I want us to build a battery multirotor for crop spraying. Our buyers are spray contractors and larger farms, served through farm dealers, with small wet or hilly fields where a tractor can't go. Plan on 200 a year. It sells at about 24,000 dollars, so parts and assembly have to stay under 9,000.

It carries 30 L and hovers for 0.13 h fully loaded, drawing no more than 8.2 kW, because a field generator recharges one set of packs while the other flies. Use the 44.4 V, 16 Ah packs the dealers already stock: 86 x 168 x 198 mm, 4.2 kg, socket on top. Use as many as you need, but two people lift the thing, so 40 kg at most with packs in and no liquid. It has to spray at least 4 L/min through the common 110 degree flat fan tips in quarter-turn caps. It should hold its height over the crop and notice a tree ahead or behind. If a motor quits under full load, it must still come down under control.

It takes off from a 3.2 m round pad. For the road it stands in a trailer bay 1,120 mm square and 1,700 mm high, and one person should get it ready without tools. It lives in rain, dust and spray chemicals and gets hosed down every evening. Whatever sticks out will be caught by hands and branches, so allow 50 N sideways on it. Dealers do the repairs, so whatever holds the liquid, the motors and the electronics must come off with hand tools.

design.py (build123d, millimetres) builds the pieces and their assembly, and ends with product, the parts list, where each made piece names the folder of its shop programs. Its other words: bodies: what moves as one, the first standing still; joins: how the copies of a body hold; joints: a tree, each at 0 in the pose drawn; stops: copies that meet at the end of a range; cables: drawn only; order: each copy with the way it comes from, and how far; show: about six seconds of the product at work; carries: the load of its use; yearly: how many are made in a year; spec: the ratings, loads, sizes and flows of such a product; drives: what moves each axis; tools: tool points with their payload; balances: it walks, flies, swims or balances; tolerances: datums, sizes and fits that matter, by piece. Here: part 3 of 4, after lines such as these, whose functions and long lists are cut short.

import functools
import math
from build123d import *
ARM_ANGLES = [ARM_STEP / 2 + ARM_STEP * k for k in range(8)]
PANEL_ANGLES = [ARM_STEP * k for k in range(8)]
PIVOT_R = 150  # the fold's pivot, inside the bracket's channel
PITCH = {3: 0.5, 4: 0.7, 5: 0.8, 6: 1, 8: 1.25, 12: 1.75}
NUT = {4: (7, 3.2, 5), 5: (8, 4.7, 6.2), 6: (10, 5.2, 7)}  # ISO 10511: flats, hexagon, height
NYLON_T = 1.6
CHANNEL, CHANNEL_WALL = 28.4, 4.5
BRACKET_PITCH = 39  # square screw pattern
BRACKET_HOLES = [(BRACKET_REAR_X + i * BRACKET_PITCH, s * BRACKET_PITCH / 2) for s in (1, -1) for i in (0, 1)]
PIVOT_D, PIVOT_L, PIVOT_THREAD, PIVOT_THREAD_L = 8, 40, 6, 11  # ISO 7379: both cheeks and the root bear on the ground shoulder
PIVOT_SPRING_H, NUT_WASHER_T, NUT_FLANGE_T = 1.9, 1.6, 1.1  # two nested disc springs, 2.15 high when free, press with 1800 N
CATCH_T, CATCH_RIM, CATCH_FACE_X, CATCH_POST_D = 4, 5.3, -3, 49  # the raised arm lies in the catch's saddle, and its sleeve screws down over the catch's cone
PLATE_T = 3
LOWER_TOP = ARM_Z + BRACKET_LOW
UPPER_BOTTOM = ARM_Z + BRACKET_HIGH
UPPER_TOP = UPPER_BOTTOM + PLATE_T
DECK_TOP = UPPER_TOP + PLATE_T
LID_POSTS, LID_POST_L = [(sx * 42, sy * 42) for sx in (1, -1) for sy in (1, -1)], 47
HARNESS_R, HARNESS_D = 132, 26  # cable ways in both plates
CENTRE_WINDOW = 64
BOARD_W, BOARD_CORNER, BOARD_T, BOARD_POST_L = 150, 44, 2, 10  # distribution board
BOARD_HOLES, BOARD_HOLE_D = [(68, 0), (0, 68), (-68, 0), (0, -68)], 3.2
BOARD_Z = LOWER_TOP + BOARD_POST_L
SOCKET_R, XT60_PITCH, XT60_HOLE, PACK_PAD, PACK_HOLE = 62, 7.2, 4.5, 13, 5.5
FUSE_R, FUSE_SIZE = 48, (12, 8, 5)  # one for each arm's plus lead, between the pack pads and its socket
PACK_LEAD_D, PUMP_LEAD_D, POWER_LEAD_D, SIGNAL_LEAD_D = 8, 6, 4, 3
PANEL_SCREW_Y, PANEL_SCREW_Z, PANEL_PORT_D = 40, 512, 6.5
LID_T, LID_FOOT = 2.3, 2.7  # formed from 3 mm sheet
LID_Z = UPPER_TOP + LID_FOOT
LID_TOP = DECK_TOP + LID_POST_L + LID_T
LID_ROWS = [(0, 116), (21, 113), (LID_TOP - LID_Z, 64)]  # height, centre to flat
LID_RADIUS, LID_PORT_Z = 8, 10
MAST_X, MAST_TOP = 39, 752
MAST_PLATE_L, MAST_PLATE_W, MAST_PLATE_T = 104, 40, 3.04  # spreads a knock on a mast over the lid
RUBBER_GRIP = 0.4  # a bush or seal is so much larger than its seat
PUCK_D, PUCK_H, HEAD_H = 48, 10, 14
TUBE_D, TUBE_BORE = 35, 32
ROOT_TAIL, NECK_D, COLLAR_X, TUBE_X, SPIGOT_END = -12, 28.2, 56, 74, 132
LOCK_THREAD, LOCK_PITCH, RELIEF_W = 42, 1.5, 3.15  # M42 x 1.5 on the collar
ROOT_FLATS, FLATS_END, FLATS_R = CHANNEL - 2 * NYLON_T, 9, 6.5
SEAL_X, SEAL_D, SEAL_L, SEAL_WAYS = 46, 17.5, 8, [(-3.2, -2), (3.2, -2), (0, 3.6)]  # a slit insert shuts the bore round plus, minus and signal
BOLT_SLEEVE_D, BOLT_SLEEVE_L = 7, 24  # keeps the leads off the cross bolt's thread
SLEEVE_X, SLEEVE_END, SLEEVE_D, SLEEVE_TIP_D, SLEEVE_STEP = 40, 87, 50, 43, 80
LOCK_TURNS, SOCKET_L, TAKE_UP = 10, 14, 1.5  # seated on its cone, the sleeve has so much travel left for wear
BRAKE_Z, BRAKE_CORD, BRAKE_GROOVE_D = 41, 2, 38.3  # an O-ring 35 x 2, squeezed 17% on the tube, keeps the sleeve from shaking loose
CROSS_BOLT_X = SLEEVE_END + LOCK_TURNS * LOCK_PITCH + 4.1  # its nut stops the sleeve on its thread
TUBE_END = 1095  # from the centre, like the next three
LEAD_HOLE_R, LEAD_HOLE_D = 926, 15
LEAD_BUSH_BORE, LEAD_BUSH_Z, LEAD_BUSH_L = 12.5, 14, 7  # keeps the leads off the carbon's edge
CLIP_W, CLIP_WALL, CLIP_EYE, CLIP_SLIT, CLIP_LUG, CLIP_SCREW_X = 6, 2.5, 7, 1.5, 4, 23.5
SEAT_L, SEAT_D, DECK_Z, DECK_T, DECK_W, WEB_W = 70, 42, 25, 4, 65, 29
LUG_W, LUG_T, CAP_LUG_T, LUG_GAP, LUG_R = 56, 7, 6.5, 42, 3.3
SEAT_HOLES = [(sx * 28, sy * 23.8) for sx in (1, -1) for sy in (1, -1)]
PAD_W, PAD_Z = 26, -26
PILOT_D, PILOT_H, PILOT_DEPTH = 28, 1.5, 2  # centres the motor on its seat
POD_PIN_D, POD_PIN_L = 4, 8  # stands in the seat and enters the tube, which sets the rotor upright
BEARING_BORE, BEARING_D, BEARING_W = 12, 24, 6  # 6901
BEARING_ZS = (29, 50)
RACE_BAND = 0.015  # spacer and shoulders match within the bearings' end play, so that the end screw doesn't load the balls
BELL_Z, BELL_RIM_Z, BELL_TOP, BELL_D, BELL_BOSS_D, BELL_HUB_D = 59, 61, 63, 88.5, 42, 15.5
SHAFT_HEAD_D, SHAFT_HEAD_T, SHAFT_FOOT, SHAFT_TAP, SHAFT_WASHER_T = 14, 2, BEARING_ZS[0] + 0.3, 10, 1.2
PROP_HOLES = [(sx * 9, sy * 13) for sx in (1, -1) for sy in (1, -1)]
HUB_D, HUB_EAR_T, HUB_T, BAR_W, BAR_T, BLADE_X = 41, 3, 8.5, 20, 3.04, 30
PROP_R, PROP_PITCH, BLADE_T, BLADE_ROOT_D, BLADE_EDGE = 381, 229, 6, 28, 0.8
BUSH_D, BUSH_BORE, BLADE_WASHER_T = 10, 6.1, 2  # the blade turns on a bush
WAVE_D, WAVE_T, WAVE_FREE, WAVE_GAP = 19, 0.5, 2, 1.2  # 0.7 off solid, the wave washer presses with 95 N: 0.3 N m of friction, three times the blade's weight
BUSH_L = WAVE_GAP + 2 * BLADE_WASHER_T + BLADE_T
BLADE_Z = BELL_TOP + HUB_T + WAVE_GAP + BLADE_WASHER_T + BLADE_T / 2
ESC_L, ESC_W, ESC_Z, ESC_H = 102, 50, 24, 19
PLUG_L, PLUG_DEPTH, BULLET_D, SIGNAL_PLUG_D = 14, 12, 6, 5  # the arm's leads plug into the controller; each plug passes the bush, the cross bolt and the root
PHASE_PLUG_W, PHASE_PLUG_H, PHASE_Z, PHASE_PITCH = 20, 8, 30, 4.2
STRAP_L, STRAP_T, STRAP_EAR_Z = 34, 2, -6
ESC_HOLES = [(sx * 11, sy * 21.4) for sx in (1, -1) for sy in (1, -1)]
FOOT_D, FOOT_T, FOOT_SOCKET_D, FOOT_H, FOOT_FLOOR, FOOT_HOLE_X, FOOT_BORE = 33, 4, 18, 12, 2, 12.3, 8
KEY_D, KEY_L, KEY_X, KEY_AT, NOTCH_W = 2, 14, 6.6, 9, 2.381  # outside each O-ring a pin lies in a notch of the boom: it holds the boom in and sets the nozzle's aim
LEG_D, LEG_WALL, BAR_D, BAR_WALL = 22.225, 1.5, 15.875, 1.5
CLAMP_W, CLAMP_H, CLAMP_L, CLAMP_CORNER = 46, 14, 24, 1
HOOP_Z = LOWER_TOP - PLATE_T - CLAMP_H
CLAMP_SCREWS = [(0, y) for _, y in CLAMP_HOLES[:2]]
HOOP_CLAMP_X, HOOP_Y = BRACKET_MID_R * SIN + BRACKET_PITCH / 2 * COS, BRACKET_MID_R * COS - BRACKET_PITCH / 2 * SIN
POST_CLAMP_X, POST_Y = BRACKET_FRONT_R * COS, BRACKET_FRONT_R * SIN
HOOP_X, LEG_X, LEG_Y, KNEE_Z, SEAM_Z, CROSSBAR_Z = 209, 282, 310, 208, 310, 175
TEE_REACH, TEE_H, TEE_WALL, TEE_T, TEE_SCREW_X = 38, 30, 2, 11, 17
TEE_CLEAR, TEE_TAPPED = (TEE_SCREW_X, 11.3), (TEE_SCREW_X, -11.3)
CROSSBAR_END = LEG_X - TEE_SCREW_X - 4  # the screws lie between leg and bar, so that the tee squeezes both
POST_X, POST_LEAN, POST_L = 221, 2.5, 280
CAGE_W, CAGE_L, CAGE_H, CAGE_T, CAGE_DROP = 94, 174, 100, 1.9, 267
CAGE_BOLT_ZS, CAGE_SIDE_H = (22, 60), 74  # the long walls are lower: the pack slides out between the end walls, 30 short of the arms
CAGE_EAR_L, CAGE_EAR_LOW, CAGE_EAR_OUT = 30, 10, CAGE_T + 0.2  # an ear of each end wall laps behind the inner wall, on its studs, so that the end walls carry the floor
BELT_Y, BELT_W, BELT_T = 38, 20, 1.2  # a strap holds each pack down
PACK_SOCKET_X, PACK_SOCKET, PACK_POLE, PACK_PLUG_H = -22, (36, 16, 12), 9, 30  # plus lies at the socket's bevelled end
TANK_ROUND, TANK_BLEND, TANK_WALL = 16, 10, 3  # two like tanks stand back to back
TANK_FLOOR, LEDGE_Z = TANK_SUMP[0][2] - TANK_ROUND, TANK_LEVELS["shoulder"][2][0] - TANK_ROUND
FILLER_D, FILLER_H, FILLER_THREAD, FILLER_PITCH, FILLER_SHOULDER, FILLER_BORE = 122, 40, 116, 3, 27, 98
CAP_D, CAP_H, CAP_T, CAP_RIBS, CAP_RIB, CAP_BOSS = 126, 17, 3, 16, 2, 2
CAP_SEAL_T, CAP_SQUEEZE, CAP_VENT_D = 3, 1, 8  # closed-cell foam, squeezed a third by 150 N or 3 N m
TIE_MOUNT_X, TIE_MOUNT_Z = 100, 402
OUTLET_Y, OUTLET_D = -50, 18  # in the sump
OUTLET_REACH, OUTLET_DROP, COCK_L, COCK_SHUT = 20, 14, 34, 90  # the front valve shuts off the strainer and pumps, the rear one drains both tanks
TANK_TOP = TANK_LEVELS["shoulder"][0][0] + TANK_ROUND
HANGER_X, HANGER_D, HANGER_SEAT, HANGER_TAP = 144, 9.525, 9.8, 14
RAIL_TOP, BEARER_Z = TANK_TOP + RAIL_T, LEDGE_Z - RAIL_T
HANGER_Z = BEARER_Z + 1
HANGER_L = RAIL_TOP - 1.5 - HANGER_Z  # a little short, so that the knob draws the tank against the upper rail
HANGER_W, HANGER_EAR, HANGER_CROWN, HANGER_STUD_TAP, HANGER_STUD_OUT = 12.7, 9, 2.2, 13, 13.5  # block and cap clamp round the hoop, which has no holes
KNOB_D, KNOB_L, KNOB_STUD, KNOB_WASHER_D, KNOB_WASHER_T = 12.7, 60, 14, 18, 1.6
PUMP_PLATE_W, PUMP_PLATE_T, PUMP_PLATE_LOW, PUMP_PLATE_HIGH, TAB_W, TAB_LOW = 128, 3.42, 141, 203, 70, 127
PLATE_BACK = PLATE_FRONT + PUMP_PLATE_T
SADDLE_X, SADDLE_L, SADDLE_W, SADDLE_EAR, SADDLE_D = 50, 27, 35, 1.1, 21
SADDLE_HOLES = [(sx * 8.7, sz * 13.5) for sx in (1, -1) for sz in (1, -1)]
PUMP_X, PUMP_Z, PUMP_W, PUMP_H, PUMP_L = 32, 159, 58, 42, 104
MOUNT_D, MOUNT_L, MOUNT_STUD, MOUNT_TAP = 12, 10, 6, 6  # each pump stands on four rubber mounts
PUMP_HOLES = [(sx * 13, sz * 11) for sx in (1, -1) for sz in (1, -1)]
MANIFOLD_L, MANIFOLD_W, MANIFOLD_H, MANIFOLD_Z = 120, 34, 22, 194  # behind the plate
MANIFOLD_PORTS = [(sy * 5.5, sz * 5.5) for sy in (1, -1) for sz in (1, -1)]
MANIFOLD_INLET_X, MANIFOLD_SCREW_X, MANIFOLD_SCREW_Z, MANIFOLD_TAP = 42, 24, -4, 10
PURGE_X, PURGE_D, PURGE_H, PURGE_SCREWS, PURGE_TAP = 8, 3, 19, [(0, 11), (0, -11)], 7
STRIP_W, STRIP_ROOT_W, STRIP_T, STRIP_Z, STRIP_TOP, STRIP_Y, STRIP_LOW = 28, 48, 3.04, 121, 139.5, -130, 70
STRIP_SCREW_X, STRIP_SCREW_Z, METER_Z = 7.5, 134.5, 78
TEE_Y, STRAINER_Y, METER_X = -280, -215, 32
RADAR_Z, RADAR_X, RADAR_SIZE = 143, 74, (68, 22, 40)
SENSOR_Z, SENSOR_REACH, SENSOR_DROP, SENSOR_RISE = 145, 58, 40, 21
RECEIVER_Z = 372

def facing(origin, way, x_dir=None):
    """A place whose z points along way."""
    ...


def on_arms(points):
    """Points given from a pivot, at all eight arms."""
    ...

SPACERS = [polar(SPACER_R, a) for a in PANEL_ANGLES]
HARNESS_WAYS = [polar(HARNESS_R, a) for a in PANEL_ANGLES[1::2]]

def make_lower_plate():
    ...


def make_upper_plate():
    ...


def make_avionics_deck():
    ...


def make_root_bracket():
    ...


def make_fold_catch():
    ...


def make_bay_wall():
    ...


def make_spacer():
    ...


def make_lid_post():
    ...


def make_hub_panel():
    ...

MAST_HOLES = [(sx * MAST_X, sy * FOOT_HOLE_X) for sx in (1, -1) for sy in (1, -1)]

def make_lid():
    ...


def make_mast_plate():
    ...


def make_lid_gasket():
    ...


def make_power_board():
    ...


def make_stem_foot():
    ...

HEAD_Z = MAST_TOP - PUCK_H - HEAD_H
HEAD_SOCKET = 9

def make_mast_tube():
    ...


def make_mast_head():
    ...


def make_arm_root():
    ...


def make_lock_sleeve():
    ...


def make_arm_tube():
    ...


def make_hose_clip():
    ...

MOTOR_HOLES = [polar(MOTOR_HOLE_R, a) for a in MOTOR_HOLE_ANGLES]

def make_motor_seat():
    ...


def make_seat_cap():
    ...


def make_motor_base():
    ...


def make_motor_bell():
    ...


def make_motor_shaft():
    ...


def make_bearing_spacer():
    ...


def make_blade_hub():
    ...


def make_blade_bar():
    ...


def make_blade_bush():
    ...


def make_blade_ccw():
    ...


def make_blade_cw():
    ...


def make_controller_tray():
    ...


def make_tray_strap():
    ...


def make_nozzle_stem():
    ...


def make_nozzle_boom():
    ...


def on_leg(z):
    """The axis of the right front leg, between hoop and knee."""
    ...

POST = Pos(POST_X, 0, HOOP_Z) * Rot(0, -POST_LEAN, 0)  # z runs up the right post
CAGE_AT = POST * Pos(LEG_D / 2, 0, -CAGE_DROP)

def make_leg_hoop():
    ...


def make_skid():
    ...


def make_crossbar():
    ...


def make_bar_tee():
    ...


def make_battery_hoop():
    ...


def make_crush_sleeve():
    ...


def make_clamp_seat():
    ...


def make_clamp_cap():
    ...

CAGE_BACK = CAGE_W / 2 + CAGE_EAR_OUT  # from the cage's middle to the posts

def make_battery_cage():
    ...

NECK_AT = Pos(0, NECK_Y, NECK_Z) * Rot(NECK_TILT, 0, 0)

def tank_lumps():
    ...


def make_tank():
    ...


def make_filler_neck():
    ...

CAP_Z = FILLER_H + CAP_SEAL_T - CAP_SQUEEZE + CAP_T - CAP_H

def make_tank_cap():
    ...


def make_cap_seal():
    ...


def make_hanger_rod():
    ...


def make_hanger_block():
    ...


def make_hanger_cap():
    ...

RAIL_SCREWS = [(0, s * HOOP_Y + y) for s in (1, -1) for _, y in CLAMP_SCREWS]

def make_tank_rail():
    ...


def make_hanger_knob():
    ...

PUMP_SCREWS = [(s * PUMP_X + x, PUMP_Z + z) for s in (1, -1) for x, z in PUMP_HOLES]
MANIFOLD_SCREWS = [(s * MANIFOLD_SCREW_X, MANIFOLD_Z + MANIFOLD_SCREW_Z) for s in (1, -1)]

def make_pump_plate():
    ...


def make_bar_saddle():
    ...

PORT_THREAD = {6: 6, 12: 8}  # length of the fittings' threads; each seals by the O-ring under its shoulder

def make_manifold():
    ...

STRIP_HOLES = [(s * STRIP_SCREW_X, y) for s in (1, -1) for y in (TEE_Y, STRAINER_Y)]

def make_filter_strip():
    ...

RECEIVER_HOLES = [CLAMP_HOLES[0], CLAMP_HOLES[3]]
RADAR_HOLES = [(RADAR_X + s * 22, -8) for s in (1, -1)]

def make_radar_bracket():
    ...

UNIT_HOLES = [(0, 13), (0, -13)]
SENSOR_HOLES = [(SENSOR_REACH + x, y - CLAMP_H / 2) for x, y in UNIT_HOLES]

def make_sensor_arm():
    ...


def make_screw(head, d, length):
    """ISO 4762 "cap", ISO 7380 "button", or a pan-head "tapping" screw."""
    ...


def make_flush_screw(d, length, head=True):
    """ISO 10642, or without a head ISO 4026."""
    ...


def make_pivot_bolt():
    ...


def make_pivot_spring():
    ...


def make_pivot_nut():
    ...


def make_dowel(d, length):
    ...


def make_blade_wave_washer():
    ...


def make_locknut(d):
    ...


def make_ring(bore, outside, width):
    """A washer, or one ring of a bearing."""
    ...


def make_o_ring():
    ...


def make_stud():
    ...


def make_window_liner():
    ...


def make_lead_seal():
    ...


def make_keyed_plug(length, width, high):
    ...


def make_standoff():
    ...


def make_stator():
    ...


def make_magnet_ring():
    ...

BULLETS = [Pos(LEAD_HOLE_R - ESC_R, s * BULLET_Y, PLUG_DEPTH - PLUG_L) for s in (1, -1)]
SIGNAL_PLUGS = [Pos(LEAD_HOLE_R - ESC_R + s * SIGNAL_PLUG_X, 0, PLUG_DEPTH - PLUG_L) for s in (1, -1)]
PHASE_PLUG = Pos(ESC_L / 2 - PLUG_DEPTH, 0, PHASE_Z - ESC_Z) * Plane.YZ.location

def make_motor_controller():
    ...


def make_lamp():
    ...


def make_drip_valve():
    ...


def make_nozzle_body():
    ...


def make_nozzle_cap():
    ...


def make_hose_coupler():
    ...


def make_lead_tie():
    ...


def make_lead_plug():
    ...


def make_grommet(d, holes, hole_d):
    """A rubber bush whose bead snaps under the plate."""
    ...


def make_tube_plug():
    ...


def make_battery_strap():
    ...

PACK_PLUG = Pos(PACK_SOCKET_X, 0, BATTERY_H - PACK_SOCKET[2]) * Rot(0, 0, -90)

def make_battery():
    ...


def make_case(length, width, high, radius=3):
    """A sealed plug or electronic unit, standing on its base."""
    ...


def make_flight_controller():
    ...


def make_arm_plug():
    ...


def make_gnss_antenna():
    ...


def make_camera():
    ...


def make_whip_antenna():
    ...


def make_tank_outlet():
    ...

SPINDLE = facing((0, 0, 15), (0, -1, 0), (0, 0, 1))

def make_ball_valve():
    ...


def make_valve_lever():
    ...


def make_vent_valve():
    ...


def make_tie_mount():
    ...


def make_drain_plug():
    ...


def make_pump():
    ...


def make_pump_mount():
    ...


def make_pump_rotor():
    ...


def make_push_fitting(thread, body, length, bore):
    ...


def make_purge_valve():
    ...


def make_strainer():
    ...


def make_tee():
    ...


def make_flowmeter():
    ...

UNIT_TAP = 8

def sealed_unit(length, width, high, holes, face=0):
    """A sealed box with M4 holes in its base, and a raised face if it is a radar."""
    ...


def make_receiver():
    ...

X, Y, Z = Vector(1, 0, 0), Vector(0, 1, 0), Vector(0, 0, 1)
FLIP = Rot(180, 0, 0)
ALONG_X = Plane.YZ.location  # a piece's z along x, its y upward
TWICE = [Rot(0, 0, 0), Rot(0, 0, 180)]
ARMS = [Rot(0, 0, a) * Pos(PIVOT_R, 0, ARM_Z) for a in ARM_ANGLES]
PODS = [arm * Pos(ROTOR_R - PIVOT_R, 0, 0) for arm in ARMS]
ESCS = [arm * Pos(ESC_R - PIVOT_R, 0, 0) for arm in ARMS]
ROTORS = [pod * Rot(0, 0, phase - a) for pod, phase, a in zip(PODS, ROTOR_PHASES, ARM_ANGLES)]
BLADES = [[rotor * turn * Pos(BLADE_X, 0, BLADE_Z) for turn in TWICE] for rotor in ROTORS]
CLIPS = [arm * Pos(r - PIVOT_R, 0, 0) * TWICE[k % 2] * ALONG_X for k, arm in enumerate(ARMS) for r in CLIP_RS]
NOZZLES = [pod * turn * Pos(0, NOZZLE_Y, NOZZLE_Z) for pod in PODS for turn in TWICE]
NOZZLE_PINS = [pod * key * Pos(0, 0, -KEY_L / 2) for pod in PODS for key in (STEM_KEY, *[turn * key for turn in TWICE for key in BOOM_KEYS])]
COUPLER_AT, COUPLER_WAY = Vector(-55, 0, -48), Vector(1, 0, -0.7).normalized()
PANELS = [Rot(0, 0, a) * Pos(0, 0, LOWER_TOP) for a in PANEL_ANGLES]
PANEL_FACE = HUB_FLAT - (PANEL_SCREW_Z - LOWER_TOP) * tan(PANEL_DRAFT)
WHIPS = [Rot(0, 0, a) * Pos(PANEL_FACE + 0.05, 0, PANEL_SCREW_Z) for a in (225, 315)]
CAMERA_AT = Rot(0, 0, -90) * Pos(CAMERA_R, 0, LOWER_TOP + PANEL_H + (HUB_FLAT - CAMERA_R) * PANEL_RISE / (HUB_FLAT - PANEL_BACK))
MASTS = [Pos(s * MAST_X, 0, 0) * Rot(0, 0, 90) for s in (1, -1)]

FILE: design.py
SOCKETS = [Rot(0, 0, a) * Pos(SOCKET_R, 0, BOARD_Z + BOARD_T) * Rot(0, 0, 90) for a in ARM_ANGLES]
FUSES = [Rot(0, 0, a) * Pos(FUSE_R, 0, BOARD_Z + BOARD_T) for a in ARM_ANGLES]
HOOP_CLAMPS = [Pos(sx * x, sy * y, HOOP_Z) for x, y in ((HOOP_CLAMP_X, HOOP_Y), (POST_CLAMP_X, POST_Y)) for sy in (1, -1) for sx in (1, -1)]
BRACKET_SCREWS = on_arms(BRACKET_HOLES)
FRAME_SCREWS = [p for p in BRACKET_SCREWS if any(math.dist(p, tuple(c.position)[:2]) < BRACKET_PITCH / 2 + 0.1 for c in HOOP_CLAMPS)]
LOWER_SCREWS = [p for p in BRACKET_SCREWS if p not in FRAME_SCREWS]
TEES = [Pos(s * LEG_X, y, CROSSBAR_Z) * Rot(0, 0, 90 + 90 * s) * half for y in (-LEG_Y, LEG_Y) for s in (1, -1) for half in (Pos(), FLIP)]
CAGES = [turn * CAGE_AT * Pos(CAGE_BACK, 0, 0) for turn in TWICE]
BATTERIES = [cage * Pos(0, 0, CAGE_T) for cage in CAGES]
CAGE_STUDS = [turn * CAGE_AT * facing((0, s * POST_Y, z), -X) for turn in TWICE for s in (1, -1) for z in CAGE_BOLT_ZS]
HANGERS = [turn * Pos(s * HANGER_X, -HOOP_Y, 0) for turn in TWICE for s in (1, -1)]
NECKS = [turn * NECK_AT for turn in TWICE]
OUTLETS = [turn * Pos(0, OUTLET_Y, TANK_FLOOR) for turn in TWICE]
COCKS = [outlet * facing((0, -OUTLET_REACH, -OUTLET_DROP), -Y, X) for outlet in OUTLETS]
TANK_FACE = Plane(Face(Wire.make_polygon([tank_lumps()[0][i] for i in (1, 2, 4)]))).offset(TANK_ROUND)
TIE_POINT, TIE_WAY = Vector(TANK_FACE.intersect(Axis((TIE_MOUNT_X, 0, TIE_MOUNT_Z), Y))), TANK_FACE.z_dir
TIE_MOUNTS = [facing((s * TIE_POINT.X, TIE_POINT.Y, TIE_POINT.Z), (s * TIE_WAY.X, TIE_WAY.Y, TIE_WAY.Z)) for s in (1, -1)]
PLATE_AT = Pos(0, PLATE_BACK, 0) * Rot(90, 0, 0)  # x across, y up, z forward
SADDLES = [Pos(s * SADDLE_X, -LEG_Y, CROSSBAR_Z) * Rot(90, 0, 0) for s in (1, -1)]
PUMPS = [facing((s * PUMP_X, PLATE_BACK + MOUNT_L, PUMP_Z), Y, -s * X) for s in (-1, 1)]
MANIFOLD_AT = Pos(0, PLATE_BACK + MANIFOLD_W / 2, MANIFOLD_Z)
MANIFOLD_OUTLETS = [MANIFOLD_AT * facing((s * MANIFOLD_L / 2, *port), s * X) for s in (-1, 1) for port in MANIFOLD_PORTS]
MANIFOLD_INLETS = [MANIFOLD_AT * facing((s * MANIFOLD_INLET_X, MANIFOLD_W / 2, 0), Y) for s in (-1, 1)]
METERS = [Pos(s * METER_X, STRIP_Y - 3, METER_Z) * Rot(0, 0, 90 - 90 * s) for s in (-1, 1)]
RADAR_BRACKETS = [turn * Pos(-LEG_X, -LEG_Y, RADAR_Z) for turn in TWICE]
SENSOR_ARMS = [turn * Pos(-LEG_X, LEG_Y, SENSOR_Z) for turn in TWICE]
LEG_WAY = Vector(on_leg(HOOP_Z)) - Vector(on_leg(KNEE_Z))
LEG_OUT = (X - LEG_WAY * (LEG_WAY.X / LEG_WAY.dot(LEG_WAY))).normalized()
RECEIVER_AT = facing((-on_leg(RECEIVER_Z)[0], *on_leg(RECEIVER_Z)[1:]), (-LEG_OUT.X, LEG_OUT.Y, LEG_OUT.Z), (-LEG_WAY.X, LEG_WAY.Y, LEG_WAY.Z))
BEHIND_LEG = facing((0, 0, 0), Y, Z)  # a clamp cap that closes a printed bracket
LEAD_X, LEAD_Y, LEAD_TIE_ZS = 96, -264, (402, 352)  # the pumps' lead runs down the face of the tank
LEAD_PLUG_AT = facing((76, LEAD_Y, 292), (0.5, 0, 1))
PACK_WAYS = [(sx * PACK_PAD, sy * PACK_PAD) for sx in (1, -1) for sy in (1, -1)]
POST_ENDS = [Pos(0, s * POST_Y, 0) * turn * POST * Pos(0, 0, -POST_L) for s in (1, -1) for turn in TWICE]
AVIONICS = {"Flight controller": (0, 0), "Power module": (66, 0), "Satellite receiver": (-66, 0), "Radio": (0, 74), "Bus hub": (0, -74)}


def on_deck(name):
    return Pos(*AVIONICS[name], DECK_TOP)


if __name__ == "__main__":
    lower_plate, upper_plate, bracket, spacer, panel = make_lower_plate(), make_upper_plate(), make_root_bracket(), make_spacer(), make_hub_panel()
    root, sleeve, tube, clip = make_arm_root(), make_lock_sleeve(), make_arm_tube(), make_hose_clip()
    seat, seat_cap, base, bell, shaft = make_motor_seat(), make_seat_cap(), make_motor_base(), make_motor_bell(), make_motor_shaft()
    stator, magnets, esc, lamp = make_stator(), make_magnet_ring(), make_motor_controller(), make_lamp()
    catch, pivot_bolt, pivot_spring, pivot_nut = make_fold_catch(), make_pivot_bolt(), make_pivot_spring(), make_pivot_nut()
    liner, lead_seal, bolt_sleeve = make_window_liner(), make_lead_seal(), make_ring(4.1, BOLT_SLEEVE_D, BOLT_SLEEVE_L)
    bullet, signal_plug, phase_plug = make_dowel(BULLET_D, PLUG_L), make_dowel(SIGNAL_PLUG_D, PLUG_L), make_keyed_plug(PHASE_PLUG_W, PHASE_PLUG_H, PLUG_L)
    race_spacer, shaft_washer, pod_pin, nozzle_pin = make_bearing_spacer(), make_ring(5.3, 15, SHAFT_WASHER_T), make_dowel(POD_PIN_D, POD_PIN_L), make_dowel(KEY_D, KEY_L)
    inner_ring, outer_ring = make_ring(BEARING_BORE, 15.8, BEARING_W), make_ring(16.4, BEARING_D, BEARING_W)
    hub, bar, blade_ccw, blade_cw = make_blade_hub(), make_blade_bar(), make_blade_ccw(), make_blade_cw()
    tray, strap, foot, stem, boom = make_controller_tray(), make_tray_strap(), make_stem_foot(), make_nozzle_stem(), make_nozzle_boom()
    valve, nozzle, nozzle_cap, coupler = make_drip_valve(), make_nozzle_body(), make_nozzle_cap(), make_hose_coupler()
    mast, mast_head, puck, whip, standoff, plug = make_mast_tube(), make_mast_head(), make_gnss_antenna(), make_whip_antenna(), make_standoff(), make_arm_plug()
    hoop, skid, crossbar, bar_tee, post = make_leg_hoop(), make_skid(), make_crossbar(), make_bar_tee(), make_battery_hoop()
    clamp_seat, clamp_cap, hanger_block, hanger_cap, rail = make_clamp_seat(), make_clamp_cap(), make_hanger_block(), make_hanger_cap(), make_tank_rail()
    cage, battery, battery_plug = make_battery_cage(), make_battery(), make_keyed_plug(*PACK_SOCKET[:2], PACK_PLUG_H)
    fuse = make_case(*FUSE_SIZE, 1)

    tank, neck, cap, seal, rod, knob, outlet = make_tank(), make_filler_neck(), make_tank_cap(), make_cap_seal(), make_hanger_rod(), make_hanger_knob(), make_tank_outlet()
    vent, cock, lever, tie_mount = make_vent_valve(), make_ball_valve(), make_valve_lever(), make_tie_mount()
    saddle, pump_mount, pump, pump_rotor, meter = make_bar_saddle(), make_pump_mount(), make_pump(), make_pump_rotor(), make_flowmeter()
    arm_fitting, pump_fitting = make_push_fitting(6, 10, 16, 3), make_push_fitting(12, 15, 18, 5)
    radar_bracket, sensor_arm, lead_tie, tube_plug = make_radar_bracket(), make_sensor_arm(), make_lead_tie(), make_tube_plug()
    grommet, mast_bush = make_grommet(HARNESS_D, [(0, 0)], 20), make_ring(2.5, FOOT_BORE + RUBBER_GRIP, 4)
    lead_bush, o_ring, blade_bush, lid_post = make_ring(LEAD_BUSH_BORE, LEAD_HOLE_D + RUBBER_GRIP, LEAD_BUSH_L), make_o_ring(), make_blade_bush(), make_lid_post()
    stud, crush_sleeve, cage_washer, battery_strap = make_stud(), make_crush_sleeve(), make_ring(5.3, 10, 1), make_battery_strap()
    blade_spring, knob_spring = make_blade_wave_washer(), make_ring(6.4, 12, WAVE_T)
    radar = sealed_unit(RADAR_SIZE[0], RADAR_SIZE[2], RADAR_SIZE[1], [(22, 0), (-22, 0)], 3)
    pivot_washer, blade_washer, knob_washer = make_ring(8.4, 16, NYLON_T), make_ring(10.5, 20, BLADE_WASHER_T), make_ring(6.4, KNOB_WASHER_D, KNOB_WASHER_T)
    nut = {d: make_locknut(d) for d in NUT}
    screw, flush_screw, nut_washer = functools.cache(make_screw), functools.cache(make_flush_screw), make_ring(8.4, 16, NUT_WASHER_T)
    cheek, gap_top = CHANNEL / 2 + CHANNEL_WALL, BLADE_T / 2 + BLADE_WASHER_T
    assembly = Compound(children=[
        Pos(0, 0, LOWER_TOP - PLATE_T) * lower_plate,  # Lower plate-1
        Pos(0, 0, UPPER_BOTTOM) * upper_plate,  # Upper plate-1
        *[arm * bracket for arm in ARMS],  # Root bracket
        *[Pos(*p, LOWER_TOP - PLATE_T) * FLIP * screw("button", 4, 12) for p in LOWER_SCREWS + SPACERS],  # Lower plate screw
        *[arm * catch for arm in ARMS],  # Fold catch
        *[Pos(*p, UPPER_TOP + CATCH_T) * screw("button", 4, 16) for p in BRACKET_SCREWS],  # Upper plate screw
        Pos(0, 0, LOWER_TOP) * make_bay_wall(),  # Bay wall-1
        Pos(0, 0, UPPER_TOP) * make_avionics_deck(),  # Avionics deck-1
        *[Pos(*p, DECK_TOP) * screw("button", 4, 12) for p in SPACERS],  # Deck screw
        *[Pos(*p, LOWER_TOP) * spacer for p in SPACERS],  # Spacer
        *[Pos(*p, DECK_TOP) * lid_post for p in LID_POSTS],  # Lid post
        *[Pos(*p, UPPER_TOP) * FLIP * screw("button", 4, 10) for p in LID_POSTS],  # Lid screw
        *[Pos(*p, LID_TOP) * screw("button", 4, 10) for p in LID_POSTS],  # Lid screw
        Pos(0, 0, LOWER_TOP) * make_grommet(CENTRE_WINDOW, PACK_WAYS, PACK_LEAD_D),  # Pack lead grommet-1
        *[Pos(*p, LOWER_TOP) * grommet for p in HARNESS_WAYS],  # Harness grommet
        Pos(0, 0, BOARD_Z) * make_power_board(),  # Power board-1
        *[Pos(*p, LOWER_TOP) * standoff for p in BOARD_HOLES],  # Board standoff
        *[Pos(*p, LOWER_TOP - PLATE_T) * FLIP * screw("button", 3, 6) for p in BOARD_HOLES],  # Board screw
        *[Pos(*p, BOARD_Z + BOARD_T) * screw("button", 3, 6) for p in BOARD_HOLES],  # Board screw
        *[at * plug for at in SOCKETS],  # Arm plug
        *[at * fuse for at in FUSES],  # Arm fuse
        on_deck("Flight controller") * make_flight_controller(),  # Flight controller-1
        on_deck("Power module") * make_case(28, 38, 14),  # Power module-1
        on_deck("Satellite receiver") * make_case(28, 38, 16),  # Satellite receiver-1
        on_deck("Radio") * make_case(64, 34, 18),  # Radio-1
        on_deck("Bus hub") * make_case(64, 34, 14),  # Bus hub-1
        *[at * panel for at in PANELS],  # Hub panel
        *[Rot(0, 0, a) * facing((PANEL_FACE + 0.04, s * PANEL_SCREW_Y, PANEL_SCREW_Z), X) * screw("button", 4, 8) for a in PANEL_ANGLES for s in (1, -1)],  # Panel screw
        *[at * whip for at in WHIPS],  # Whip antenna
        CAMERA_AT * make_camera(),  # Camera-1
        Pos(0, 0, UPPER_TOP) * make_lid_gasket(),  # Lid gasket-1
        Pos(0, 0, LID_Z) * make_lid(),  # Lid-1
        *[pod * Pos(0, 0, PAD_Z) * FLIP * foot for pod in PODS],  # Stem foot
        *[at * Pos(0, 0, LID_TOP) * foot for at in MASTS],  # Stem foot
        *[pod * Pos(s * FOOT_HOLE_X, 0, PAD_Z - FOOT_T) * FLIP * screw("button", 3, 10) for pod in PODS for s in (1, -1)],  # Foot screw
        *[Pos(*p, LID_TOP + FOOT_T) * screw("button", 3, 10) for p in MAST_HOLES],  # Mast screw
        Pos(0, 0, LID_TOP - LID_T - MAST_PLATE_T) * make_mast_plate(),  # Mast plate-1
        facing((0, -LID_ROWS[0][1] + 0.5, LID_Z + LID_PORT_Z), Y) * make_ring(3, FOOT_BORE + RUBBER_GRIP, 4),  # Camera lead bush-1
        *[at * Pos(0, 0, LID_TOP + FOOT_FLOOR) * mast for at in MASTS],  # Mast tube
        *[at * Pos(0, 0, HEAD_Z) * mast_head for at in MASTS],  # Mast head
        *[at * Pos(0, 0, z) * mast_bush for z in (LID_TOP + FOOT_FLOOR - 4, HEAD_Z + HEAD_SOCKET, LID_TOP + FOOT_FLOOR - 8) for at in MASTS],  # Mast bush
        *[at * Pos(0, 0, MAST_TOP - PUCK_H) * puck for at in MASTS],  # Satellite antenna
        *[arm * facing((0, cheek + PIVOT_SPRING_H, 0), Y) * pivot_bolt for arm in ARMS],  # Pivot bolt
        *[arm * facing((0, cheek, 0), Y) * pivot_spring for arm in ARMS],  # Pivot spring
        *[arm * facing((0, -cheek, 0), -Y) * nut_washer for arm in ARMS],  # Nut washer
        *[arm * facing((0, -cheek - NUT_WASHER_T, 0), -Y) * pivot_nut for arm in ARMS],  # Pivot nut
        *[arm * facing((0, s * ROOT_FLATS / 2, 0), s * Y) * pivot_washer for arm in ARMS for s in (1, -1)],  # Pivot washer
        *[arm * root for arm in ARMS],  # Arm root
        *[arm * liner for arm in ARMS],  # Window liner
        *[arm * Pos(SEAL_X, 0, 0) * ALONG_X * lead_seal for arm in ARMS],  # Lead seal
        *[arm * facing((CROSS_BOLT_X, -BOLT_SLEEVE_L / 2, 0), Y) * bolt_sleeve for arm in ARMS],  # Bolt sleeve
        *[arm * Pos(SLEEVE_X, 0, 0) * ALONG_X * sleeve for arm in ARMS],  # Lock sleeve
        *[arm * Pos(SLEEVE_X + BRAKE_Z, 0, 0) * ALONG_X * o_ring for arm in ARMS],  # Sleeve O-ring
        *[arm * tube for arm in ARMS],  # Arm tube
        *[arm * Pos(LEAD_HOLE_R - PIVOT_R, 0, LEAD_BUSH_Z) * lead_bush for arm in ARMS],  # Lead bush
        *[arm * facing((CROSS_BOLT_X, TUBE_D / 2, 0), Y) * screw("button", 4, 45) for arm in ARMS],  # Cross bolt
        *[arm * facing((CROSS_BOLT_X, -TUBE_D / 2, 0), -Y, X) * nut[4] for arm in ARMS],  # Cross nut
        *[at * clip for at in CLIPS],  # Hose clip
        *[at * facing((CLIP_SCREW_X, CLIP_SLIT / 2 + CLIP_LUG, 0), Y) * screw("tapping", 2.2, 9.5) for at in CLIPS],  # Clip screw
        *[at * tray for at in ESCS],  # Controller tray
        *[at * strap for at in ESCS],  # Tray strap
        *[at * Pos(0, 0, ESC_Z) * esc for at in ESCS],  # Motor controller
        *[at * Pos(0, 0, ESC_Z) * socket * bullet for at in ESCS for socket in BULLETS],  # Power plug
        *[at * Pos(0, 0, ESC_Z) * socket * signal_plug for at in ESCS for socket in SIGNAL_PLUGS],  # Signal plug
        *[at * Pos(0, 0, ESC_Z) * PHASE_PLUG * phase_plug for at in ESCS],  # Phase plug
        *[at * Pos(*p, STRAP_EAR_Z) * FLIP * screw("cap", 3, 35) for at in ESCS for p in ESC_HOLES],  # Tray screw
        *[arm * Pos(TUBE_END - PIVOT_R, 0, 0) * ALONG_X * lamp for arm in ARMS],  # Lamp
        *[pod * seat for pod in PODS],  # Motor seat
        *[pod * Pos(0, 0, DECK_Z - PILOT_DEPTH - POD_PIN_L) * pod_pin for pod in PODS],  # Pod pin
        *[pod * seat_cap for pod in PODS],  # Seat cap
        *[pod * Pos(*p, -CAP_LUG_T) * FLIP * screw("cap", 4, 14) for pod in PODS for p in SEAT_HOLES],  # Seat screw
        *[pod * Pos(*p, DECK_Z - DECK_T) * FLIP * screw("cap", 4, 10) for pod in PODS for p in MOTOR_HOLES],  # Motor screw
        *[pod * base for pod in PODS],  # Motor base
        *[pod * stator for pod in PODS],  # Stator
        *[pod * Pos(0, 0, z) * outer_ring for pod in PODS for z in BEARING_ZS],  # Bearing outer ring
        *[pod * Pos(0, 0, z) * inner_ring for pod in PODS for z in BEARING_ZS],  # Bearing inner ring
        *[rotor * shaft for rotor in ROTORS],  # Motor shaft
        *[rotor * Pos(0, 0, BEARING_ZS[0] + BEARING_W) * race_spacer for rotor in ROTORS],  # Bearing spacer
        *[rotor * Pos(0, 0, BEARING_ZS[0] - SHAFT_WASHER_T) * shaft_washer for rotor in ROTORS],  # Shaft washer
        *[rotor * Pos(0, 0, BEARING_ZS[0] - SHAFT_WASHER_T) * FLIP * screw("button", 5, 10) for rotor in ROTORS],  # Shaft screw
        *[rotor * bell for rotor in ROTORS],  # Motor bell
        *[rotor * magnets for rotor in ROTORS],  # Magnet ring
        *[rotor * Pos(0, 0, BELL_TOP) * hub for rotor in ROTORS],  # Blade hub
        *[rotor * Pos(*p, BELL_TOP + HUB_EAR_T) * screw("cap", 3, 8) for rotor in ROTORS for p in PROP_HOLES],  # Hub screw
        *[rotor * Pos(0, 0, BLADE_Z + gap_top) * bar for rotor in ROTORS],  # Blade bar
        *[at * blade_ccw for pair in BLADES[0::2] for at in pair],  # Blade CCW
        *[at * blade_cw for pair in BLADES[1::2] for at in pair],  # Blade CW
        *[at * Pos(0, 0, z) * blade_washer for pair in BLADES for at in pair for z in (-gap_top, BLADE_T / 2)],  # Blade washer
        *[at * Pos(0, 0, gap_top - BUSH_L) * blade_bush for pair in BLADES for at in pair],  # Blade bush
        *[at * Pos(0, 0, gap_top - BUSH_L) * blade_spring for pair in BLADES for at in pair],  # Blade wave washer
        *[at * Pos(0, 0, gap_top + BAR_T) * screw("button", 6, 22) for pair in BLADES for at in pair],  # Blade screw
        *[pod * Pos(0, 0, PAD_Z - FOOT_FLOOR) * FLIP * stem for pod in PODS],  # Nozzle stem
        *[pod * valve for pod in PODS],  # Drip valve
        *[pod * turn * boom for pod in PODS for turn in TWICE],  # Nozzle boom
        *[at * nozzle for at in NOZZLES],  # Nozzle body
        *[at * nozzle_cap for at in NOZZLES],  # Nozzle cap
        *[at * nozzle_pin for at in NOZZLE_PINS],  # Nozzle pin
        *[pod * facing(COUPLER_AT, COUPLER_WAY) * coupler for pod in PODS],  # Hose coupler
        *[turn * hoop for turn in TWICE],  # Leg hoop
        *[turn * skid for turn in TWICE],  # Skid
        *[Pos(-CROSSBAR_END, y, CROSSBAR_Z) * ALONG_X * crossbar for y in (-LEG_Y, LEG_Y)],  # Crossbar
        *[at * bar_tee for at in TEES],  # Bar tee
        *[at * facing((TEE_CLEAR[0], TEE_T, TEE_CLEAR[1]), Y) * screw("cap", 3, 20) for at in TEES],  # Tee screw
        *[Pos(0, s * POST_Y, 0) * post for s in (1, -1)],  # Battery hoop
        *[at * tube_plug for at in POST_ENDS],  # Tube plug
        *[at * clamp_seat for at in (*HOOP_CLAMPS, RECEIVER_AT)],  # Clamp seat
        *[at * FLIP * clamp_cap for at in (*HOOP_CLAMPS, RECEIVER_AT)],  # Clamp cap
        *[at * BEHIND_LEG * clamp_cap for at in RADAR_BRACKETS + SENSOR_ARMS],  # Clamp cap
        *[at * FLIP * Pos(*p, CLAMP_H) * screw("cap", 4, 25) for at in (*HOOP_CLAMPS, RECEIVER_AT) for p in CLAMP_SCREWS],  # Clamp screw
        *[Pos(*p, HOOP_Z - CLAMP_H) * FLIP * screw("cap", 4, 40) for p in FRAME_SCREWS],  # Frame screw
        *[at * cage for at in CAGES],  # Battery cage
        *[at * Pos(0, 0, -CAGE_EAR_OUT - CAGE_T) * stud for at in CAGE_STUDS],  # Cage stud
        *[at * crush_sleeve for at in CAGE_STUDS],  # Crush sleeve
        *[at * Pos(0, 0, LEG_D) * cage_washer for at in CAGE_STUDS],  # Cage washer
        *[at * Pos(0, 0, LEG_D + 1) * nut[5] for at in CAGE_STUDS],  # Cage nut
        *[at * battery for at in BATTERIES],  # Battery
        *[at * PACK_PLUG * battery_plug for at in BATTERIES],  # Battery plug
        *[at * Pos(0, BELT_Y, 0) * battery_strap for at in CAGES],  # Battery strap
        *[turn * tank for turn in TWICE],  # Tank
        *[at * neck for at in NECKS],  # Filler neck
        *[at * Pos(0, 0, CAP_Z) * cap for at in NECKS],  # Tank cap
        *[at * Pos(0, 0, CAP_Z + CAP_H - CAP_T - CAP_SEAL_T) * seal for at in NECKS],  # Cap seal
        *[at * outlet for at in OUTLETS],  # Tank outlet
        *[at * Pos(0, 0, CAP_Z + CAP_H + CAP_BOSS) * vent for at in NECKS],  # Vent valve
        *[at * cock for at in COCKS],  # Ball valve
        *[at * SPINDLE * Rot(0, 0, k * COCK_SHUT) * lever for k, at in enumerate(COCKS)],  # Valve lever
        COCKS[1] * Pos(0, 0, COCK_L) * make_drain_plug(),  # Drain plug-1
        *[at * tie_mount for at in TIE_MOUNTS],  # Tie mount
        *[at * Pos(0, 0, HOOP_Z) * ALONG_X * hanger_block for at in HANGERS],  # Hanger block
        *[at * Pos(0, 0, HOOP_Z) * ALONG_X * hanger_cap for at in HANGERS],  # Hanger cap
        *[Pos(s * HANGER_X, 0, z) * rail for z in (TANK_TOP, BEARER_Z) for s in (1, -1)],  # Tank rail
        *[Pos(s * HANGER_X, y, TANK_TOP) * FLIP * flush_screw(4, 45) for s in (1, -1) for _, y in RAIL_SCREWS],  # Rail screw
        *[at * Pos(0, 0, RAIL_TOP - HANGER_STUD_OUT) * FLIP * flush_screw(6, 25, False) for at in HANGERS],  # Hanger bolt
        *[at * Pos(0, 0, HANGER_Z) * rod for at in HANGERS],  # Hanger rod
        *[at * Pos(0, 0, BEARER_Z - KNOB_WASHER_T) * knob_washer for at in HANGERS],  # Hanger washer
        *[at * Pos(0, 0, BEARER_Z - KNOB_WASHER_T - WAVE_T) * knob_spring for at in HANGERS],  # Knob wave washer
        *[at * Pos(0, 0, BEARER_Z - KNOB_WASHER_T - WAVE_T) * knob for at in HANGERS],  # Hanger knob
        PLATE_AT * make_pump_plate(),  # Pump plate-1
        *[at * saddle for at in SADDLES],  # Bar saddle
        *[at * Pos(*p, SADDLE_EAR) * screw("cap", 3, 12) for at in SADDLES for p in SADDLE_HOLES],  # Saddle screw
        *[at * Pos(*p, -MOUNT_L) * pump_mount for at in PUMPS for p in PUMP_HOLES],  # Pump mount
        *[PLATE_AT * Pos(*p, PUMP_PLATE_T) * flush_screw(4, 8) for p in PUMP_SCREWS],  # Pump screw
        *[at * pump for at in PUMPS],  # Pump
        *[at * pump_rotor for at in PUMPS],  # Pump rotor
        *[PLATE_AT * Pos(*p, PUMP_PLATE_T) * screw("button", 4, 12) for p in MANIFOLD_SCREWS],  # Manifold screw
        *[Pos(LEAD_X, LEAD_Y, z) * lead_tie for z in LEAD_TIE_ZS],  # Lead tie
        LEAD_PLUG_AT * make_lead_plug(),  # Lead plug-1
        MANIFOLD_AT * make_manifold(),  # Manifold-1
        *[at * arm_fitting for at in MANIFOLD_OUTLETS],  # Outlet fitting
        *[at * pump_fitting for at in MANIFOLD_INLETS],  # Inlet fitting
        MANIFOLD_AT * Pos(0, 0, MANIFOLD_H / 2) * make_purge_valve(),  # Purge valve-1
        *[MANIFOLD_AT * Pos(*p, MANIFOLD_H / 2 + PURGE_H) * screw("button", 3, 25) for p in PURGE_SCREWS],  # Valve screw
        Pos() * make_filter_strip(),  # Filter strip-1
        Pos(0, TEE_Y, STRIP_Z) * make_tee(),  # Hose tee-1
        Pos(0, STRAINER_Y, STRIP_Z) * make_strainer(),  # Strainer-1
        *[at * meter for at in METERS],  # Flowmeter
        *[Pos(*p, STRIP_Z + STRIP_T) * screw("button", 3, 6) for p in STRIP_HOLES],  # Strip screw
        *[facing((s * STRIP_SCREW_X, y + STRIP_T, z), Y) * screw("button", 3, 6) for y, z in ((STRIP_Y, METER_Z), (PLATE_BACK, STRIP_SCREW_Z)) for s in (1, -1)],  # Strip screw
        *[at * radar_bracket for at in RADAR_BRACKETS],  # Radar bracket
        *[at * sensor_arm for at in SENSOR_ARMS],  # Sensor arm
        *[at * BEHIND_LEG * Pos(*p, CLAMP_H) * screw("tapping", 4.2, 25) for at in RADAR_BRACKETS + SENSOR_ARMS for p in CLAMP_SCREWS],  # Bracket screw
        *[at * facing((RADAR_X, -CLAMP_H, RADAR_HOLES[0][1]), -Y, X) * radar for at in RADAR_BRACKETS],  # Obstacle radar
        *[at * facing((x, 6 - CLAMP_H, z), Y) * screw("button", 4, 12) for at in RADAR_BRACKETS for x, z in RADAR_HOLES],  # Radar screw
        SENSOR_ARMS[0] * Pos(SENSOR_REACH, -CLAMP_H / 2, -SENSOR_DROP) * FLIP * sealed_unit(54, 54, 15, UNIT_HOLES, 6),  # Height radar-1
        SENSOR_ARMS[1] * Pos(SENSOR_REACH, -CLAMP_H / 2, -SENSOR_DROP) * FLIP * sealed_unit(74, 46, 38, UNIT_HOLES),  # Spray controller-1
        *[at * Pos(*p, 4 - SENSOR_DROP) * screw("button", 4, 10) for at in SENSOR_ARMS for p in SENSOR_HOLES],  # Sensor screw
        RECEIVER_AT * Pos(0, 0, CLAMP_H) * make_receiver(),  # Receiver-1
        *[RECEIVER_AT * Pos(*p, -CLAMP_H) * FLIP * screw("cap", 4, 35) for p in RECEIVER_HOLES],  # Receiver screw
    ])


# ================================================================ the product
EIGHT = range(8)


def of(name, k=0, each=1, first=0):
    """The copies of a piece that belong to arm or side k, which has so many of them."""
    return [f"{name}-{first + k * each + i + 1}" for i in range(each)]


def one(name, k=0):
    return f"{name}-{k + 1}"


def blade(k, i):
    return one("Blade CW" if k % 2 else "Blade CCW", k // 2 * 2 + i)


def point(place, *p):
    return (place * Pos(*p)).position


def way(place, *v):
    return (point(place, *v) - place.position).normalized()


def made(name, material, finish, **more):
    return {name: {"folder": name.lower().replace(" ", "_"), "material": material, "finish": finish, **more}}


def bought(name, what, finish=None, grams=None, **more):
    return {name: {"bought": what, **({"finish": finish} if finish else {}), **({"grams": grams} if grams else {}), **more}}


def thread(d, start, end, male=False, pitch=None):
    return {"male": male, "d": d, "pitch": pitch or PITCH[d], "from": list(start), "to": list(end)}


def base_threads(d, holes, depth):
    return [thread(d, (*p, 0), (*p, depth)) for p in holes]


def ring_seats(datums, r, *zs):
    """The faces that the bearings' rings seat on, at radius r, are held close to the (radius, z) datums."""
    return {"general": "ISO 2768-mK", "datums": [[x, 0, z] for x, z in datums], "features": [{"at": [r, 0, z], "place": RACE_BAND} for z in zs]}


ALU, STRONG_ALU, SHEET_ALU = "aluminium 6061-T6", "aluminium 7075-T6", "aluminium 5052-H32"
BLACK, FRAME_BLACK, DARK, WHITE = "#26282c anodised", "#22252b paint", "#26282c plastic", "#f2f2ee plastic"
STRIP_THREADS = [thread(3, (s * STRIP_SCREW_X, 0, 0), (s * STRIP_SCREW_X, 0, -4.6)) for s in (1, -1)]
MOTOR, PUMP = "frameless outrunner motor 81 x 20, 100 rpm/V, 44.4 V 3000 W", "brushless motor 44.4 V 60 W with driver and diaphragm pump head, 4.5 bar, 3.8 L/min"
COCK = "quarter-turn ball valve, push-fit, for 10 mm hose"
PIECES = [
    made("Lower plate", "phenolic laminate", "#1b1c1f plastic"), made("Upper plate", "phenolic laminate", "#1b1c1f plastic"),
    made("Root bracket", ALU, "#c9b868 anodised"), made("Avionics deck", "phenolic laminate", "#1b1c1f plastic"), made("Lid post", ALU, BLACK), made("Mast plate", SHEET_ALU, "aluminium"),
    made("Blade bush", "stainless steel 303", "stainless steel"), made("Crush sleeve", ALU, "aluminium"), made("Fold catch", ALU, "#dcdee0 anodised"), made("Bay wall", "foam", "black rubber"),
    made("Spacer", ALU, BLACK), made("Power board", "FR4", "green plastic"), made("Hub panel", "ASA", WHITE), made("Lid", "ASA", WHITE), made("Lid gasket", "foam", "black rubber"),
    made("Stem foot", ALU, BLACK), made("Mast tube", ALU, BLACK), made("Mast head", ALU, BLACK),
    made("Arm root", STRONG_ALU, BLACK, threads=[thread(LOCK_THREAD, (TUBE_X, 0, 0), (COLLAR_X, 0, 0), True, LOCK_PITCH)]),
    made("Lock sleeve", ALU, BLACK, threads=[thread(LOCK_THREAD, (0, 0, SOCKET_L), (0, 0, TUBE_X + TAKE_UP - SLEEVE_X - RELIEF_W), False, LOCK_PITCH)]),
    made("Hose clip", "PA6", DARK), made("Controller tray", ALU, BLACK), made("Tray strap", ALU, BLACK), made("Motor seat", ALU, BLACK), made("Seat cap", ALU, BLACK),
    made("Motor base", ALU, BLACK), made("Motor shaft", "stainless steel 303", "stainless steel"), made("Motor bell", ALU, "#3a3d43 anodised"), made("Bearing spacer", ALU, "aluminium"),
    made("Blade hub", STRONG_ALU, BLACK), made("Blade bar", STRONG_ALU, BLACK), made("Blade CCW", "PA6-GF30", "#34363a plastic"), made("Blade CW", "PA6-GF30", "#34363a plastic"),
    made("Nozzle stem", ALU, BLACK), made("Nozzle boom", ALU, BLACK), made("Leg hoop", ALU, FRAME_BLACK), made("Skid", ALU, FRAME_BLACK), made("Crossbar", ALU, FRAME_BLACK),
    made("Bar tee", ALU, BLACK), made("Battery hoop", ALU, FRAME_BLACK), made("Clamp seat", ALU, BLACK), made("Clamp cap", ALU, BLACK),
    made("Battery cage", SHEET_ALU, FRAME_BLACK), made("Hanger block", ALU, "aluminium"), made("Hanger cap", ALU, BLACK), made("Tank rail", ALU, "aluminium"),
    made("Tank", "HDPE", "#ecece6 plastic"), made("Cap seal", "foam", "black rubber"),
    made("Filler neck", "HDPE", "#ecece6 plastic", threads=[thread(FILLER_THREAD, (0, 0, FILLER_H), (0, 0, FILLER_SHOULDER + 1), True, FILLER_PITCH)]),
    made("Tank cap", "PP", "#45474b plastic", threads=[thread(FILLER_THREAD, (0, 0, 0), (0, 0, CAP_H - CAP_T - 4.15), False, FILLER_PITCH)]),
    made("Hanger rod", ALU, "aluminium", threads=[thread(6, (0, 0, 0), (0, 0, HANGER_TAP)), thread(6, (0, 0, HANGER_L), (0, 0, HANGER_L - HANGER_TAP))]),
    made("Hanger knob", ALU, "aluminium", threads=[thread(6, (0, 0, KNOB_STUD), (0, 0, 2), True)]),
    made("Pump plate", SHEET_ALU, BLACK), made("Bar saddle", ALU, BLACK), made("Manifold", ALU, BLACK),
    made("Filter strip", SHEET_ALU, "#6b7060 paint"), made("Radar bracket", "PA12", DARK), made("Sensor arm", "PA12", DARK),

    *[bought(name, what, "stainless steel") for name, what in {
        "Lower plate screw": "ISO7380 M4x12", "Upper plate screw": "ISO7380 M4x16", "Lid screw": "ISO7380 M4x10", "Board screw": "ISO7380 M3x6", "Panel screw": "ISO7380 M4x8",
        "Foot screw": "ISO7380 M3x10", "Mast screw": "ISO7380 M3x10", "Deck screw": "ISO7380 M4x12", "Nut washer": "ISO7089 M8", "Shaft screw": "ISO7380 M5x10",
        "Cross bolt": "ISO7380 M4x45", "Cross nut": "ISO10511 M4", "Clip screw": "TAPPING 2.2x9.5", "Tray screw": "ISO4762 M3x35", "Seat screw": "ISO4762 M4x14",
        "Motor screw": "ISO4762 M4x10", "Hub screw": "ISO4762 M3x8", "Blade screw": "ISO7380 M6x22", "Tee screw": "ISO4762 M3x20", "Clamp screw": "ISO4762 M4x25",
        "Frame screw": "ISO4762 M4x40", "Cage stud": "STUD M5x35", "Cage washer": "ISO7089 M5", "Cage nut": "ISO7040 M5", "Hanger bolt": "ISO4026 M6x25",
        "Rail screw": "ISO10642 M4x45", "Pump screw": "ISO10642 M4x8", "Valve screw": "ISO7380 M3x25", "Pod pin": "ISO2338 4x8", "Nozzle pin": "ISO2338 2x14",
        "Saddle screw": "ISO4762 M3x12", "Manifold screw": "ISO7380 M4x12", "Strip screw": "ISO7380 M3x6", "Bracket screw": "TAPPING 4.2x25", "Radar screw": "ISO7380 M4x12",
        "Sensor screw": "ISO7380 M4x10", "Receiver screw": "ISO4762 M4x35", "Knob wave washer": "DIN137 M6"}.items()],
    bought("Pivot washer", "NYLON M8"), bought("Blade washer", "NYLON M10", "black plastic"), bought("Sleeve O-ring", "ORING 35x2", material="rubber EPDM"), bought("Bearing outer ring", "BEARING 6901"), bought("Bearing inner ring", "BEARING 6901"),
    bought("Hanger washer", "large washer ISO 7093 M6, stainless", "stainless steel", 2.8),
    bought("Shaft washer", "large washer ISO 7093 M5, stainless", "stainless steel", 1.5),
    bought("Blade wave washer", "curved spring washer 10.5 x 19 x 0.5, free height 2, stainless spring steel", "stainless steel", 0.8, flexible=True),
    bought("Pivot bolt", "shoulder screw ISO 7379 8 x 40, M6, stainless", "stainless steel", 23, threads=[thread(PIVOT_THREAD, (0, 0, -PIVOT_L), (0, 0, -PIVOT_L - PIVOT_THREAD_L), True)]),
    bought("Pivot nut", "flange locknut DIN 6926 M6, stainless", "stainless steel", 3.5, threads=base_threads(PIVOT_THREAD, [(0, 0)], NUT[PIVOT_THREAD][2])),
    bought("Pivot spring", "two nested disc springs DIN 2093 A 16 (16 x 8.2 x 0.9), stainless", "stainless steel", 2.1),
    bought("Bolt sleeve", "nylon spacer 7 x 4.1 x 24", WHITE, 0.7, material="PA6"),
    bought("Board standoff", "hexagon standoff M3 x 10, tapped through", "brass", 1.6, threads=base_threads(3, [(0, 0)], BOARD_POST_L)),
    bought("Arm tube", "carbon fibre tube 35 x 32 x 869.5, roll-wrapped, drilled", "#2b2e35 plastic", 213, material="carbon fibre"),
    bought("Stator", MOTOR, "copper", 330), bought("Magnet ring", MOTOR, "#3a3d43 paint", 135),
    bought("Motor controller", "potted brushless motor controller (ESC) 12S 44.4 V 80 A, PWM input and telemetry, with lamp output and sealed sockets", FRAME_BLACK, 110, threads=base_threads(3, ESC_HOLES, 7)),
    bought("Lamp", "sealed white LED arm lamp 12 V 1 W", "#f4f6ff plastic", 16),
    bought("Arm plug", "XT60 socket and plug 30 A, 60 A peak", "#e8b81c plastic", 7),
    bought("Arm fuse", "surface-mount fuse 80 A, 75 V DC", WHITE, 1.5),
    bought("Power plug", "insulated bullet connector 4 mm, 60 A", DARK, 2), bought("Signal plug", "sealed keyed miniature plug, 3 poles", DARK, 1),
    bought("Phase plug", "keyed three-pole motor plug MR60, 60 A peak", DARK, 6),
    bought("Flight controller", "flight controller with inertial sensors and 8 PWM outputs 5 V 3 W", DARK, 75), bought("Power module", "power module 5 V, two inputs of 3 A", DARK, 25),
    bought("Satellite receiver", "dual RTK satellite receiver 5 V 1 W", DARK, 30), bought("Radio", "telemetry and video radio 902-928 MHz 5 V 4 W, with a powered Ethernet camera socket", DARK, 60),
    bought("Bus hub", "CAN bus hub 5 V, 8 sockets", DARK, 35), bought("Satellite antenna", "GNSS antenna with compass 5 V", DARK, 32),
    bought("Camera", "sealed streaming camera 5 V 2 W, Ethernet, on adhesive foot", DARK, 35), bought("Whip antenna", "panel-mount whip antenna 915 MHz", "black rubber", 8),
    bought("Drip valve", "drip-stop valve for twin nozzles, pinned O-ring sockets for 1/2 inch tube, 7 bar", DARK, 17, material="acetal (POM)"),
    bought("Nozzle body", "nozzle elbow, pinned O-ring socket for 1/2 inch tube", DARK, 5, material="acetal (POM)", threads=[thread(12, (0, 0, -22), (0, 0, -15), True, 7)]),
    bought("Nozzle cap", "quarter-turn cap with 110 degree flat fan tip 01", "#2456c8 plastic", 5, material="acetal (POM)", threads=[thread(12, (0, 0, -15), (0, 0, -22), False, 7)]),
    bought("Lead tie", "cable tie", DARK, 1), bought("Lead plug", "sealed in-line plug pair, 60 V 10 A", DARK, 12), bought("Tube plug", "ribbed tube end plug", DARK, 2, material="LDPE", flexible=True),
    *[bought(name, what, "black rubber", grams, material="rubber EPDM") for name, what, grams in (
        ("Pack lead grommet", "rubber grommet 64 mm, for four cables", 18), ("Harness grommet", "rubber grommet 26 mm", 2), ("Mast bush", "rubber cable bush 8 x 2.5", 0.3),
        ("Camera lead bush", "rubber cable bush 8 x 3", 0.3), ("Lead bush", "rubber cable bush 15 x 12.5", 0.5), ("Window liner", "rubber edge liner 1.2 mm", 1),
        ("Lead seal", "slit cable gland insert 17.5 x 8, for three cables", 1.7), ("Vent valve", "duckbill and umbrella vent valve, snap-in, for an 8 mm hole", 0.5))],
    bought("Battery strap", "hook-and-loop battery strap, 20 mm webbing", "black fabric", 14, material="fabric"),
    bought("Hose coupler", "push-fit coupler for 6 mm hose", DARK, 3),
    bought("Battery", "lithium polymer pack 12S 44.4 V 16 Ah, with protection board and thermistor", "#b4bcba plastic", 4200),
    bought("Battery plug", "keyed anti-spark battery plug 150 A, 280 A peak", DARK, 25),
    bought("Tank outlet", "spin-weld tank outlet with mesh, for 10 mm hose", DARK, 12, material="HDPE"), bought("Drain plug", "push-fit blanking plug", DARK, 2),
    bought("Ball valve", COCK, DARK, 10, material="PP"), bought("Valve lever", COCK, DARK, 3, material="PP"), bought("Tie mount", "spin-weld button for a cable tie", DARK, 0.1, material="HDPE"),
    bought("Pump mount", "rubber vibration mount 12 x 10, M4 stud and M4 tapped insert", "black rubber", 3,
           threads=[*base_threads(4, [(0, 0)], MOUNT_TAP), thread(4, (0, 0, MOUNT_L), (0, 0, MOUNT_L + MOUNT_STUD), True)]),
    bought("Pump", PUMP, DARK, 300, threads=base_threads(4, PUMP_HOLES, 8)), bought("Pump rotor", PUMP, "steel", 90),
    bought("Outlet fitting", "push-in fitting M6 for 6 mm hose", "stainless steel", 5, threads=[thread(6, (0, 0, 0), (0, 0, -PORT_THREAD[6]), True)]),
    bought("Inlet fitting", "push-in fitting M12 for 8 mm hose", "stainless steel", 12, threads=[thread(12, (0, 0, 0), (0, 0, -PORT_THREAD[12]), True)]),
    bought("Purge valve", "twin-seat solenoid air purge valve, normally closed, manifold mount with O-rings, 5 V 2 W", DARK, 45),
    bought("Hose tee", "push-fit tee for 10 mm hose", "#222a3c plastic", 14, threads=STRIP_THREADS), bought("Strainer", "line strainer 50 mesh for 10 mm hose", "#c2552c plastic", 30, threads=STRIP_THREADS),
    bought("Flowmeter", "turbine flowmeter 0.2 to 6 L/min 5 V", "#1d2742 plastic", 45, threads=[thread(3, (STRIP_SCREW_X - METER_X, -3, 0), (STRIP_SCREW_X - METER_X, 3, 0))]),
    bought("Obstacle radar", "sealed obstacle radar 24 GHz 5 V 2 W", "#3a3c44 plastic", 85, threads=base_threads(4, [(22, 0), (-22, 0)], UNIT_TAP)),
    bought("Height radar", "sealed height radar 24 GHz 5 V 2 W", DARK, 60, threads=base_threads(4, UNIT_HOLES, UNIT_TAP)),
    bought("Spray controller", "sealed pump and flowmeter interface 5 V 1 W, CAN, with a switched 1 A valve output", DARK, 110, threads=base_threads(4, UNIT_HOLES, UNIT_TAP)),
    bought("Receiver", "sealed radio control receiver 2.4 GHz 5 V 1 W", DARK, 35, threads=base_threads(4, RECEIVER_HOLES, UNIT_TAP)),
]

ARM_PIECES = {"Arm root": 1, "Arm tube": 1, "Cross bolt": 1, "Cross nut": 1, "Hose clip": 2, "Clip screw": 2, "Controller tray": 1, "Tray strap": 1, "Motor controller": 1, "Tray screw": 4,
              "Lamp": 1, "Motor seat": 1, "Seat cap": 1, "Seat screw": 4, "Motor screw": 4, "Motor base": 1, "Stator": 1, "Bearing outer ring": 2, "Stem foot": 1, "Foot screw": 2,
              "Nozzle stem": 1, "Drip valve": 1, "Nozzle boom": 2, "Nozzle body": 2, "Nozzle cap": 2, "Hose coupler": 1, "Lead bush": 1,
              "Window liner": 1, "Lead seal": 1, "Bolt sleeve": 1, "Power plug": 2, "Signal plug": 2, "Phase plug": 1, "Pod pin": 1, "Nozzle pin": 5}
ROTOR_PIECES = {"Bearing inner ring": 2, "Motor shaft": 1, "Motor bell": 1, "Magnet ring": 1, "Blade hub": 1, "Hub screw": 4, "Blade bar": 1, "Blade washer": 4, "Blade screw": 2,
                "Blade bush": 2, "Blade wave washer": 2, "Bearing spacer": 1, "Shaft washer": 1, "Shaft screw": 1}
BLADE_SWING = [[-141, 150], [-150, 141]]  # until the blade meets its hub or the bar, for each hand
# The tank's neck and outlet are spin-welded. Metal threads without a locknut take thread locker.
# Each knob is bonded in its rod, which unscrews from a nylon-patched stud and withdraws; the tanks then leave to the rear, with the rear crossbar off.
# Each pivot nut is set to 1800 N on the disc springs. That gives 4.5 N m of friction, twice what a raised arm asks until its sleeve is screwed onto the catch.
bodies, joins, joints, stops, drives = {"frame": ["Lower plate-1"]}, [], [], [], []
